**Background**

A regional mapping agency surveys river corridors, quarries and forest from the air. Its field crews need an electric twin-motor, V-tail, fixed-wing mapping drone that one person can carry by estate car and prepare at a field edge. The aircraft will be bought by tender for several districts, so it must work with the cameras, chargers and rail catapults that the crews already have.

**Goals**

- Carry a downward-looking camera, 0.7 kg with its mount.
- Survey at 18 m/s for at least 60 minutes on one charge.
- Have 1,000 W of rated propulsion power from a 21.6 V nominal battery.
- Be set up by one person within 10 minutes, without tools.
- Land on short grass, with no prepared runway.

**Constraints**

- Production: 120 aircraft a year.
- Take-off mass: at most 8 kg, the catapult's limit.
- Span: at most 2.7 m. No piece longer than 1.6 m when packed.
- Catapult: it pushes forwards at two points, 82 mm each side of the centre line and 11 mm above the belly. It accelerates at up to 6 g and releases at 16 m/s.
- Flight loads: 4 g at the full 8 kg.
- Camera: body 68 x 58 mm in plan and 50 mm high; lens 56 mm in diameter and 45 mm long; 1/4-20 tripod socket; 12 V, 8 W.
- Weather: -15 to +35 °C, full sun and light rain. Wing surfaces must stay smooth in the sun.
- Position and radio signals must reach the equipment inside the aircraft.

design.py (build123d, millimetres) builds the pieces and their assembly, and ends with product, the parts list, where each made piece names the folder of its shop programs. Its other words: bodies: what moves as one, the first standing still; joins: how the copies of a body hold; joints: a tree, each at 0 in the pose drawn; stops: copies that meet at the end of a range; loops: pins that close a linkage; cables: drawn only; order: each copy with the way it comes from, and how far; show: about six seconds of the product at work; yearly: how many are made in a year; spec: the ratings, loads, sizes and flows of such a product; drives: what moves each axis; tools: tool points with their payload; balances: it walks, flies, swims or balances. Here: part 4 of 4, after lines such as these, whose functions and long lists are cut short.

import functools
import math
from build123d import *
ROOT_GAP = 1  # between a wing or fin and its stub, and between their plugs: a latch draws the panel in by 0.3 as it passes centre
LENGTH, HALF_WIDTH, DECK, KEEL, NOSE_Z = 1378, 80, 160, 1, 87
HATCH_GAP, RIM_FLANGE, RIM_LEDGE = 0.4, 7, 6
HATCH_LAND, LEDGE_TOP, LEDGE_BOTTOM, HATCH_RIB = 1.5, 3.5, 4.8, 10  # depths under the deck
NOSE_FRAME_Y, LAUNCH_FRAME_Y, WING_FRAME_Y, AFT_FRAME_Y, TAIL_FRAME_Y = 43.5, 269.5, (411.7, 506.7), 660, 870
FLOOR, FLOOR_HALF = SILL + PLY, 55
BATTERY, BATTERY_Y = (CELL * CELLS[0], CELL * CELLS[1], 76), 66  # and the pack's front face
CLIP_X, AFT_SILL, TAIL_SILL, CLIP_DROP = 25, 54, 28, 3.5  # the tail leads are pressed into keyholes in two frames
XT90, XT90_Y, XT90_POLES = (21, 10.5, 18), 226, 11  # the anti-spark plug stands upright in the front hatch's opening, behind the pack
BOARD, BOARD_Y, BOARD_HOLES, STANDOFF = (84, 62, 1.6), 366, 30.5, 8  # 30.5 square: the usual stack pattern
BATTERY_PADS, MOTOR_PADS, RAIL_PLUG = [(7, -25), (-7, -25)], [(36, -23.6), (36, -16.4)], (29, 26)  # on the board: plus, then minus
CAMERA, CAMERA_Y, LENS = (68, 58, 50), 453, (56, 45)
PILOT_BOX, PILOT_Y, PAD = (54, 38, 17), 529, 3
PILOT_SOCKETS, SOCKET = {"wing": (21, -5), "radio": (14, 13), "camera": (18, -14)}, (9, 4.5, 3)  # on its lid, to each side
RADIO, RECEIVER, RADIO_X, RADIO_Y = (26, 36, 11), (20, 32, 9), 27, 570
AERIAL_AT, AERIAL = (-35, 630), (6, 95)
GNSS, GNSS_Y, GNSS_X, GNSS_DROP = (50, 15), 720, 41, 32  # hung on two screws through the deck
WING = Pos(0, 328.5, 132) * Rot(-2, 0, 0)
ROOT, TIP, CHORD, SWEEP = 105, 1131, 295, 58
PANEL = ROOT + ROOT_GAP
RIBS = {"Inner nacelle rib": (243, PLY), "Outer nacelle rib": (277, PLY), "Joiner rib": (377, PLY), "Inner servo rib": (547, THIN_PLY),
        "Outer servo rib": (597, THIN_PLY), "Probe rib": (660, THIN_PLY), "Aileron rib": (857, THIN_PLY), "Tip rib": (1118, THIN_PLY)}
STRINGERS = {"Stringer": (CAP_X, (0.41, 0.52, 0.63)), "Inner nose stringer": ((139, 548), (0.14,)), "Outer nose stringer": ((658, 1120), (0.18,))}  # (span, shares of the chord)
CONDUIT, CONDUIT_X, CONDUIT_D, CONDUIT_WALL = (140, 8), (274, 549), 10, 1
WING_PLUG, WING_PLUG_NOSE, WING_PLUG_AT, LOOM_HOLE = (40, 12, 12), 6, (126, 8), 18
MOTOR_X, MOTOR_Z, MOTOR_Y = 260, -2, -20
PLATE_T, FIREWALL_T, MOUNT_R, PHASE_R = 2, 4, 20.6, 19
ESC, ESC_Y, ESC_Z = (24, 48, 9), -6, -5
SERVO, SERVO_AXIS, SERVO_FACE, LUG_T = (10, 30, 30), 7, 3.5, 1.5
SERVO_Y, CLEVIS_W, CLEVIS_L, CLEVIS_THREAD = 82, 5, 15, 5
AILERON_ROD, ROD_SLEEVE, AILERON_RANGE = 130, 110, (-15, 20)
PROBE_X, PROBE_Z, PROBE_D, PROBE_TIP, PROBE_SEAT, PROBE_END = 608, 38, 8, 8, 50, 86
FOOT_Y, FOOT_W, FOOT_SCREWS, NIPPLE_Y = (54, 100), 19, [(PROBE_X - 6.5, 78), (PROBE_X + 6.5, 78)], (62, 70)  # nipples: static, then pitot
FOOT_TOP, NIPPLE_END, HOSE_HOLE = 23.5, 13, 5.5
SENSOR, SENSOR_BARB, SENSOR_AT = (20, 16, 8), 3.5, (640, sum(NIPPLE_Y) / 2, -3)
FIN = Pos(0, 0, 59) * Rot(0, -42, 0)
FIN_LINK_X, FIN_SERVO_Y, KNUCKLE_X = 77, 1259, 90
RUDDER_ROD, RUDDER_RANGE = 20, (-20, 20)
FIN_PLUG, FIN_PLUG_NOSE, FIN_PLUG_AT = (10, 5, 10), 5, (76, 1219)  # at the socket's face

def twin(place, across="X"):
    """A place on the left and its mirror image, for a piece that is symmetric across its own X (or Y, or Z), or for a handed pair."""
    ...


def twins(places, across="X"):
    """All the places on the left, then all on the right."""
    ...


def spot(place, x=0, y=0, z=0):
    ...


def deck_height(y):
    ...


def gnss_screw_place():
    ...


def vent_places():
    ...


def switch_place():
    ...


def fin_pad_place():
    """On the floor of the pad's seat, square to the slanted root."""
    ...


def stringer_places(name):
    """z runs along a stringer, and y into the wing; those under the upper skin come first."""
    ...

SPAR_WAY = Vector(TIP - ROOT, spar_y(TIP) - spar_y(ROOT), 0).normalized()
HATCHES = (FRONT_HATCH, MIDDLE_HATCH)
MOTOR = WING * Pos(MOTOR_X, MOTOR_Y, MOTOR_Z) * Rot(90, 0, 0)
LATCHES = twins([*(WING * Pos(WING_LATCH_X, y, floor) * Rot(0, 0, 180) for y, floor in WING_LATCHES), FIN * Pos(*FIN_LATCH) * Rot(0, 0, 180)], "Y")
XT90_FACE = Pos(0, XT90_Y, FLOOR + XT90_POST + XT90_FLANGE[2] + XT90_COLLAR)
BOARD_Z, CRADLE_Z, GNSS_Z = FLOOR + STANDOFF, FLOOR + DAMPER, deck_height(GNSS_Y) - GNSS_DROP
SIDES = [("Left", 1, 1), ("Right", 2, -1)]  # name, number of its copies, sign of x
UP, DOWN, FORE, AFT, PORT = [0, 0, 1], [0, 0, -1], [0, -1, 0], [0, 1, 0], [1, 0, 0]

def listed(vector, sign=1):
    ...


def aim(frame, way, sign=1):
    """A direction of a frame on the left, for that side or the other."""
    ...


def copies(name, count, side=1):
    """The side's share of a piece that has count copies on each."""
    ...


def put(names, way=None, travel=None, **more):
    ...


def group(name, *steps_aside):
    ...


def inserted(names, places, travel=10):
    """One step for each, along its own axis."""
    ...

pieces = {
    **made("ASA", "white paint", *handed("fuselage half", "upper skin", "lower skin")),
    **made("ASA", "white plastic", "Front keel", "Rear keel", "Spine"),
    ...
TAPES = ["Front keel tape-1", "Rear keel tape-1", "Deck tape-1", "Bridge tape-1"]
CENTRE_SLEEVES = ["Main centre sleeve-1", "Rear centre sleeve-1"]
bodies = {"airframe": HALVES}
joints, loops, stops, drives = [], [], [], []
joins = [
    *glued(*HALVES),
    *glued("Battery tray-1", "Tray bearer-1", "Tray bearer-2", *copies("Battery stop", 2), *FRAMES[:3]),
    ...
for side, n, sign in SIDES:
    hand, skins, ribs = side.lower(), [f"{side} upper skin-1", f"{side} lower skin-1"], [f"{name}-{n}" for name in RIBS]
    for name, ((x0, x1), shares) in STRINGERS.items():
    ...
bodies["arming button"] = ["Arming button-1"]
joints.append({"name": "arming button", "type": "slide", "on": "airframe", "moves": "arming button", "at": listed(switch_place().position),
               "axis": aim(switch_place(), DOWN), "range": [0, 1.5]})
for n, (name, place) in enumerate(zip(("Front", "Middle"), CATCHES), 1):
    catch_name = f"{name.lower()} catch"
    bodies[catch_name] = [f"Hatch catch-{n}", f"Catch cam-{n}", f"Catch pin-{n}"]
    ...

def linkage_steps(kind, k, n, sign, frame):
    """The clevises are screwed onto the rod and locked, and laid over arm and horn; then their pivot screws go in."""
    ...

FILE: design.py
def wing_steps(side, n, sign):
    up, down, fore, aft, out = (aim(WING, way, sign) for way in (UP, DOWN, FORE, AFT, PORT))
    inward, k = [-sign, 0, 0], 2 * n - 1
    halves, bearings, caps = (copies(name, 2, n) for name in ("Aileron half", "Aileron bearing", "Spar cap"))
    bushes = copies("Hinge bush", 5, n)
    sticks = [put(stick, aim(WING * place, FORE, sign), 10) for name in STRINGERS for places in [stringer_places(name)]
              for stick, place in zip(copies(name, len(places), n), places)]
    probe = [group("upper skin", put("Left upper skin-1"), put("Probe hard point-1", down, 40)), put("@upper skin", up, 60),
             group("probe", put("Probe pylon-1"), put("Pitot tube-1", fore, 20), put("Airspeed probe-1", fore, 50)), put("@probe", up, 25), put(copies("Pylon screw", 2), up, 25),
             group("sensor", put("Sensor cover-1"), put("Pressure sensor-1", up, 10)), put("@sensor", down, 20), put(copies("Sensor screw", 2), down, 15)]
    return [
        put(f"Spar web-{n}"), put([f"{name}-{n}" for name in RIBS], up, 45), put(f"Rear web-{n}", aft, 10), put(caps[0], up, 10), put(caps[1], down, 10), put(f"Leading dowel-{n}", fore, 70),
        group(f"bearer {n}", put(f"Motor bearer-{n}"), put(copies("Bearer insert", 4, n), fore, 10)), put(f"@bearer {n}", up, 45), *sticks,
        put(f"Conduit-{n}", inward, 340), put(f"{side} root rib-1", aim(WING, -SPAR_WAY, sign), 40),
        put([f"Main wing sleeve-{n}", f"Rear wing sleeve-{n}"], inward, 290), put([f"Wing plug-{n}", *copies("Root pad", 3, n)[:2]], inward, 20), put(f"Servo frame-{n}", up, 50),
        group(f"aileron {n}", put(f"Aileron shaft-{n}"), put(halves[0], inward, 280), put(f"Horn-{k}", inward, 12), put(bushes[0], inward, 10),
              put(f"Trailing rib-{n}", inward, 10), put(bushes[1], out, 285), put(bearings[0], out, 285), put(halves[1], out, 280), put(bushes[2], out, 10), put(bearings[1], out, 10)),
        put(f"@aileron {n}", aft, 30), put(f"{side} lower skin-1", down, 50), put([f"Deep trailing web-{n}", f"Shallow trailing web-{n}"], up, 30), put(f"{side} winglet-1", up, 50),
        *(probe if sign > 0 else [put(f"{side} upper skin-1", up, 60)]),
        put(f"{side} nacelle-1", fore, 130), put(f"Motor controller-{n}", fore, 100), put(f"Firewall-{n}", fore, 40), put(copies("Firewall screw", 4, n), fore, 40),
        group(f"motor {n}", put([f"Motor stator-{n}", f"Motor bell-{n}"]), put(f"Motor plate-{n}", aft, 10), put(copies("Motor screw", 4, n), aft, 10)),
        put(f"@motor {n}", fore, 40), put(copies("Mount screw", 4, n), fore, 70),
        put([f"Servo-{k}", f"Servo arm-{k}"], down, 35), put(copies("Servo screw", 2, n), down, 30), *linkage_steps("Aileron", k, n, sign, WING),
        put(f"{side} servo pod-1", down, 25), put(copies("Pod screw", 2, n), down, 10),
    ]


def fin_steps(side, n, sign):
    inward, outside, k = aim(FIN, (-1, 0, 0), sign), aim(FIN, DOWN, sign), 2 * n
    return [
        put(f"{side} fin-1"), put(f"Fin tube-{n}", inward, 200), put([f"Fin pin-{n}", f"Fin plug-{n}"], inward, 30), put(copies("Hinge bush", 5, n)[3:], inward, 10),
        put(f"Root pad-{3 * n}", aim(FIN * fin_pad_place(), UP, sign), 10),
        group(f"ruddervator {n}", put(f"{side} ruddervator-1"), put(f"Horn-{k}", outside, 25)), put(f"@ruddervator {n}", AFT, 60),
        put(f"Ruddervator shaft-{n}", inward, 300), put([f"Servo-{k}", f"Servo arm-{k}"], outside, 30), put(f"{side} servo cover-1", outside, 20),
        put(copies("Cover screw", 2, n), outside, 25), *linkage_steps("Ruddervator", k, n, sign, FIN),
    ]


def latch_steps(k, place):
    """The bail is hooked over the catch plate, and the base screwed down through the lever."""
    up = aim(place, UP)
    return [put(f"Latch hook-{k}", up, 25), put(copies("Hook screw", 2, k), up, 25),
            put([f"Latch {part}-{k}" for part in ("base", "lever", "bail")], path=[aim(place, (2.2, 0, 0)), aim(place, (0, 0, 30))]),
            put(copies("Latch screw", 2, k), up, 30)]


def hatch_group(n, name, hatch):
    """The tongue goes under the rim, the hatch swings down, and the catch is pinned to its cam. Shut, the hatch sets its rim flush for bonding."""
    ledge = hatch[0] + RIM_LEDGE
    swing = {"at": [0, ledge, deck_height(ledge) - LEDGE_BOTTOM], "axis": PORT, "angle": 3.5}
    return group(f"hatch {n}", put(f"{name} hatch rim-1"), put(f"{name} hatch seal-1", UP, 20),
                 put(f"{name} hatch-1", turn=swing, path=[[0, 6, round(deck_height(ledge + 4) - deck_height(ledge - 2), 2)], [0, 0, 50]]),
                 group(f"catch {n}", put(f"Hatch catch-{n}"), put(f"Catch ring-{n}", DOWN, 15)), put(f"@catch {n}", UP, 20),
                 put(f"Catch cam-{n}", DOWN, 15), put(f"Catch pin-{n}", FORE, 15))


# What goes in through a hatch: the catches are turned and the hatches lifted off, which is listed as setting them aside
OPEN = {"aside": {copy: [250, 0, 150] for n, name in enumerate(("Front", "Middle"), 1)
                  for copy in (f"{name} hatch-1", f"Hatch catch-{n}", f"Catch cam-{n}", f"Catch pin-{n}", f"Catch ring-{n}")}}

# Sleeves, fin tubes and pins, and root plugs are in truth fixed with the panels mated, which lines them up; they are listed with their own panel
order = [
    put("Right fuselage half-1"), put(["Arming switch-1", "Arming button-1"], aim(switch_place(), UP), 30), put("Switch nut-1", aim(switch_place(), DOWN), 30),
    group("skeleton", put("Launch frame-1"), put(copies("Tray bearer", 2), DOWN, 50), put("Battery tray-1", AFT, 240), put("Nose frame-1", FORE, 10),
          put(copies("Battery stop", 2), UP, 10), put("Wing frame-1", AFT, 10), put("Avionics shelf-1", AFT, 10), put("Wing frame-2", AFT, 165), put("Aft frame-1", AFT, 10),
          put("Side rib-2", [-1, 0, 0], 20), put(copies("Battery strap", 2), in_place="threaded"),  # they lie open until the pack is in
          put(copies("Socket post", 2), UP, 10), put(copies("Post screw", 2), DOWN, 10),
          put(copies("Standoff", 4), UP, 10), put(copies("Standoff screw", 4), DOWN, 10), put(copies("Damper", 4), UP, 10), put(copies("Damper nut", 4), DOWN, 10),
          put("Aerial-1", UP, 20), put("Aerial nut-1", DOWN, 10),
          put(["Front keel-1", "Rear keel-1"], DOWN, 50), put("Tail frame-1", UP, 30), put("Spine-1", UP, 30), put("Tail cone-1", AFT, 25),
          put(TAPES[:2], DOWN, 10), put(TAPES[2], UP, 10), put("Nose inlet-1", FORE, 10)),
    put(TAPES[3], PORT, 20), put("@skeleton", PORT, 200),
    group("window rim", put("Window rim-1"), put(copies("Window insert", 2), DOWN, 15)), put("@window rim", PORT, 130),
    *[step for n, (name, hatch) in enumerate(zip(("Front", "Middle"), HATCHES), 1) for step in (hatch_group(n, name, hatch), put(f"@hatch {n}", PORT, 100))],
    put("Side rib-1", PORT, 20),
    group("receiver", put("Receiver bracket-1"), *inserted(copies("Bracket insert", 2), twin(gnss_screw_place())), put("Satellite receiver-1", UP, 25)),
    put("@receiver", path=[[0, 0, -18], [130, 0, 0]]), *inserted(["Deck screw-2"], twin(gnss_screw_place())[1:]),
    put("Left fuselage half-1", PORT, 100), *inserted(["Deck screw-1"], [gnss_screw_place()]),
    put([*CENTRE_SLEEVES, "Launch bar-1"], PORT, 220), put("Tail skid-1", DOWN, 30),
    put(["Front wear strip-1", "Rear wear strip-1"], DOWN, 30), *inserted(copies("Vent bush", 6), twins(vent_places())),
    *[step for side, n, sign in SIDES for step in (
        put(f"{side} wing stub-1", [sign, 0, 0], 60), put(f"Wing socket-{n}", [sign, 0, 0], 20),
        put(f"Fin socket-{n}", aim(FIN, PORT, sign), 20))],
    put("Power board-1", path=[[0, 0, 36], [0, -200, 0], [0, 0, 100]], **OPEN), put(copies("Board screw", 4), UP, 120, **OPEN),
    put("Battery socket-1", UP, 100, **OPEN), put(copies("Socket screw", 2), UP, 90, **OPEN),
    group("window", put("Window ring-1"), put("Window-1", UP, 10)), put("@window", DOWN, 15), put(copies("Window screw", 2), DOWN, 15),
    group("camera", put("Camera cradle-1"), put("Camera-1", UP, 50), put("Tripod screw-1", AFT, 12)), put("@camera", UP, 160, **OPEN),
    put(copies("Cradle screw", 4), UP, 120, **OPEN),
    put(["Autopilot pad-1", "Telemetry radio-1", "Control receiver-1"], UP, 130, **OPEN), put("Autopilot-1", UP, 130, **OPEN),
    put(["Main joiner-1", "Rear joiner-1"], PORT, 490),
    *[step for side, n, sign in SIDES for step in (
        group(f"wing {n}", *wing_steps(side, n, sign)), put(f"@wing {n}", [sign, 0, 0], 290),
        group(f"fin {n}", *fin_steps(side, n, sign)), put(f"@fin {n}", aim(FIN, PORT, sign), 75))],
    *[step for k, place in enumerate(LATCHES, 1) for step in latch_steps(k, place)],
    put("Battery-1", UP, 130, **OPEN), put("Battery plug-1", UP, 90, **OPEN),
    *[put(name, aim(MOTOR, UP), 25) for side, n, _ in SIDES for name in (f"{side} propeller-1", f"Propeller washer-{n}", f"Propeller nut-{n}")],
]


# Electrics
# Pack 21.6 V (25.2 V full), 80 A: 10 AWG pair -> 90 A anti-spark plug, which is the isolator and cuts every drive -> its socket, on a 10 AWG pair soldered into the power board -> shunt.
# Motor rail 21.6 V, 2 x 30 A peak: XT60 -> 14 AWG pair -> wing plug -> 40 A controller -> three 16 AWG phases -> motor. The controller senses back-EMF and brakes.
# At full throttle on a full pack, standing still, a propeller turns at 15,500 rpm and its motor takes 26 A.
# Servo rail 6 V, 5 A, from the board's converter -> XT30 -> the autopilot's servo bus -> wing loom or tail lead -> each of four servos (1 A stalled, own potentiometer).
# Avionics rail 5 V, 3 A from the board's converter, with the volts and amps signals -> autopilot -> radios, satellite receiver and, by the left wing loom, pressure sensor.
# Payload rail 12 V, 1 A from the board's converter -> camera; its trigger comes from the autopilot.
# The pack has its own fuse and protection, each converter a fuse on the board, and each controller a current limit.
# The board is lacquered against rain once the battery socket's pair is soldered in, with its plugs masked.
# The arming switch is an input of the autopilot, and holds the controllers' and servos' signals off until it is pressed.
# The other leads end in plugs at the board, avionics and servos, and in bullets at the controllers; they and the hoses have slack to draw each unit out.

def cable(d, finish, corners, frame=Pos(), sign=1):
    """Straight runs between the corners, joined by bends of a little over three diameters."""
    points = [spot(frame, *corner) for corner in corners]
    ways = [(b - a).normalized() for a, b in zip(points, points[1:])]
    through = [(points[0], ways[0])]
    for corner, before, after in zip(points[1:], ways, ways[1:]):
        reach = 3.3 * d * math.tan(math.radians(before.get_angle(after)) / 2)
        through += [(corner - before * reach, before), (corner + after * reach, after)]
    return {"d": d, "finish": f"{finish} rubber", "through": [["airframe", listed(p, sign), listed(way, sign)] for p, way in [*through, (points[-1], ways[-1])]]}


BOARD_TOP, PILOT_TOP, PILOT_REAR = BOARD_Z + BOARD[2], FLOOR + PAD + PILOT_BOX[2] + SOCKET[2], PILOT_Y + PILOT_BOX[1] / 2
LOOM, TAIL_SOCKET = spot(WING, ROOT - WING_PLUG[2], *WING_PLUG_AT), spot(FIN, FIN_PLUG_AT[0] - FIN_PLUG[2], FIN_PLUG_AT[1])
PLUG_BACK, LEAD_Z, ESC_REAR = PANEL + WING_PLUG[2], WING_PLUG_AT[1], ESC_Y + ESC[1]
WING_LEAD, RADIO_LEAD, CAMERA_LEAD = ((x, PILOT_Y + y) for x, y in PILOT_SOCKETS.values())
CLIPS = [(CLIP_X, y + along, sill - CLIP_DROP) for y, sill in ((AFT_FRAME_Y, AFT_SILL), (TAIL_FRAME_Y, TAIL_SILL)) for along in (-15, 15)]
cables = []
for finish, pole in (("red", 1), ("black", -1)):
    x, y, z = spot(XT90_FACE, pole * XT90_POLES / 2)
    (pad_x, pad_y), pack_y, pack_top = BATTERY_PADS[pole < 0], BATTERY_Y + BATTERY[1] - 7, FLOOR + BATTERY[2]
    cables += [cable(5, finish, [(x, pack_y, pack_top), (x, pack_y, pack_top + 17), (x, y, pack_top + 17), (x, y, z + XT90[2])]),
               cable(5, finish, [(x, y, z - XT90[2]), (x, y, FLOOR + 5), (x, 285, FLOOR + 5), (pad_x, 310, 76), (pad_x, BOARD_Y + pad_y, 76), (pad_x, BOARD_Y + pad_y, BOARD_TOP)])]
for side, n, sign in SIDES:
    for finish, k in (("red", 0), ("black", 1)):
        (pad_x, pad_y), y, z = MOTOR_PADS[k], LOOM.Y - 5.5 + 3.6 * k, 88 - 6 * k
        cables.append(cable(3, finish, [(pad_x, BOARD_Y + pad_y, BOARD_TOP), (pad_x, BOARD_Y + pad_y, z), (49, 403, z), (49, y, z), (49, y, LOOM.Z), (LOOM.X, y, LOOM.Z)], sign=sign))
        x, y = MOTOR_X - 5 + 5 * k, 116 + 5 * k
        cables.append(cable(3, finish, [(PLUG_BACK, y, LEAD_Z), (x, y, LEAD_Z), (x, 80, -7), (x, 64, -7), (x, 52, 0.5), (x, ESC_REAR, 0.5)], WING, sign))
    x, y = MOTOR_X + 5, LOOM.Y + 3.5
    cables += [
        cable(4, "grey", [(*WING_LEAD, PILOT_TOP), (*WING_LEAD, 86), (50, 514, 86), (50, y, 86), (47, y, LOOM.Z), (LOOM.X, y, LOOM.Z)], sign=sign),
        cable(2, "white", [(PLUG_BACK, 126, LEAD_Z), (x, 126, LEAD_Z), (x, 82, -7), (x, 64, -7), (x, 52, 0.5), (x, ESC_REAR, 0.5)], WING, sign),
        *[cable(2.5, "black", [(u, ESC_Y + 4, ESC_Z + ESC[2]), (u, ESC_Y + 4, MOTOR_Z + PHASE_R), (u, MOTOR_Y - 0.5, MOTOR_Z + PHASE_R)], WING, sign)
          for u in (MOTOR_X - 3, MOTOR_X, MOTOR_X + 3)],
        cable(2.2, "orange", [(PLUG_BACK, CONDUIT[0] - 1.5, LEAD_Z), (559.5, CONDUIT[0] - 1.5, LEAD_Z), (559.5, 115, 3.8), (559.5, SERVO_Y + SERVO_AXIS, 3.8)], WING, sign),
        cable(2.2, "orange", [(9, PILOT_REAR, 62), (9, 610, 62), *CLIPS, (34, 1150, 66), (34, TAIL_SOCKET.Y, 66), spot(FIN, 45.75, TAIL_SOCKET.Y), TAIL_SOCKET], sign=sign),
        cable(2.2, "orange", [(FIN_PLUG_AT[0] + ROOT_GAP + FIN_PLUG[2], FIN_PLUG_AT[1], 0), (106, FIN_PLUG_AT[1], 0), (106, FIN_SERVO_Y + SERVO_AXIS - SERVO[1], 0)], FIN, sign),
        cable(2.5, "grey", [(*RADIO_LEAD, PILOT_TOP), (*RADIO_LEAD, 80), (RADIO_X, RADIO_Y - 6, 80),
                            (RADIO_X, RADIO_Y - 6, FLOOR + SOCKET[2] + (RADIO if sign > 0 else RECEIVER)[2])], sign=sign),
    ]
SENSOR_END, SENSOR_REAR, SENSOR_Z = SENSOR_AT[0] - SENSOR[0] / 2 - SENSOR_BARB, SENSOR_AT[1] + SENSOR[1] / 2, SENSOR_AT[2]
cables += [
    cable(2.2, "grey", [(PLUG_BACK, CONDUIT[0] + 1.5, LEAD_Z), (633, CONDUIT[0] + 1.5, LEAD_Z), (633, 100, 7), (633, 86, SENSOR_Z), (633, SENSOR_REAR, SENSOR_Z)], WING),
    *[cable(4, "white", [(PROBE_X, y, NIPPLE_END), (PROBE_X, y, SENSOR_Z), (SENSOR_END, y, SENSOR_Z)], WING) for y in NIPPLE_Y],  # static and pitot hoses
    *[cable(3, finish, [(sign * RAIL_PLUG[0], BOARD_Y + RAIL_PLUG[1], BOARD_TOP), (sign * RAIL_PLUG[0], BOARD_Y + RAIL_PLUG[1], 70), (sign * 51, 404, 70),
                        (sign * 51, 516, 62), (sign * PILOT_BOX[0] / 2, 516, 60)]) for finish, sign in (("grey", 1), ("red", -1))],  # avionics and servo rails
    cable(2.5, "black", [(0, BOARD_Y + RAIL_PLUG[1], BOARD_TOP), (0, BOARD_Y + RAIL_PLUG[1], 85), (0, CAMERA_Y - CAMERA[1] / 2, 85)]),
    cable(2, "grey", [(*CAMERA_LEAD, PILOT_TOP), (*CAMERA_LEAD, 92), (CAMERA_LEAD[0], CAMERA_Y + CAMERA[1] / 2, 92)]),
    cable(2, "black", [(RADIO_X, RADIO_Y + RADIO[1] / 2, 52), (RADIO_X, 622, 52), (RADIO_X, 630, 26), (*AERIAL_AT, 26), (*AERIAL_AT, FLOOR - 8)]),
    *[cable(1.4, finish, [spot(switch_place(), tab, 0, -23), spot(switch_place(), tab, 0, -40), (x, 590, 54), (x, PILOT_REAR, 54)])
      for finish, tab, x in (("white", -2.5, -7), ("black", 2.5, -10))],
    cable(3, "black", [(0, GNSS_Y - GNSS[0] / 2, GNSS_Z + 5), (0, 680, GNSS_Z + 5), (-2, 590, 60), (-2, PILOT_REAR, 60)]),
]


def flying(aileron, left_tail, right_tail, turns):
    return {"left propeller": 360 * turns, "right propeller": 360 * turns, "left aileron": aileron[0], "right aileron": aileron[1],
            "left ruddervator": left_tail, "right ruddervator": right_tail}


product = {
    "name": "Twin-motor V-tail mapping drone",
    "yearly": 120,
    "pieces": pieces,
    "bodies": bodies,
    "joins": joins,
    "joints": joints,
    "loops": loops,
    "stops": stops,
    "drives": drives,
    "tools": [{"on": "Camera cradle-1", "at": [0, CAMERA_Y, CRADLE_Z], "payload_kg": 0.7}],
    "balances": True,  # it flies, and the autopilot keeps it level; on the ground it lies on its belly
    "cables": cables,
    "order": order,
    "show": [{"move": flying(*state, 3 * k), "seconds": 1, "steady": True} for k, state in enumerate([
        (AILERON_RANGE[::-1], 0, 0), (AILERON_RANGE, 0, 0),  # roll to the left and right
        ((0, 0), RUDDER_RANGE[1], RUDDER_RANGE[1]), ((0, 0), RUDDER_RANGE[0], RUDDER_RANGE[0]),  # pitch up and down
        ((0, 0), *RUDDER_RANGE), ((0, 0), 0, 0)], 1)],  # yaw, and back to neutral
    "spec": {"grams": 6000,
             "size": [2400, LENGTH, None], "volts": 21.6, "watts": 1000},
}
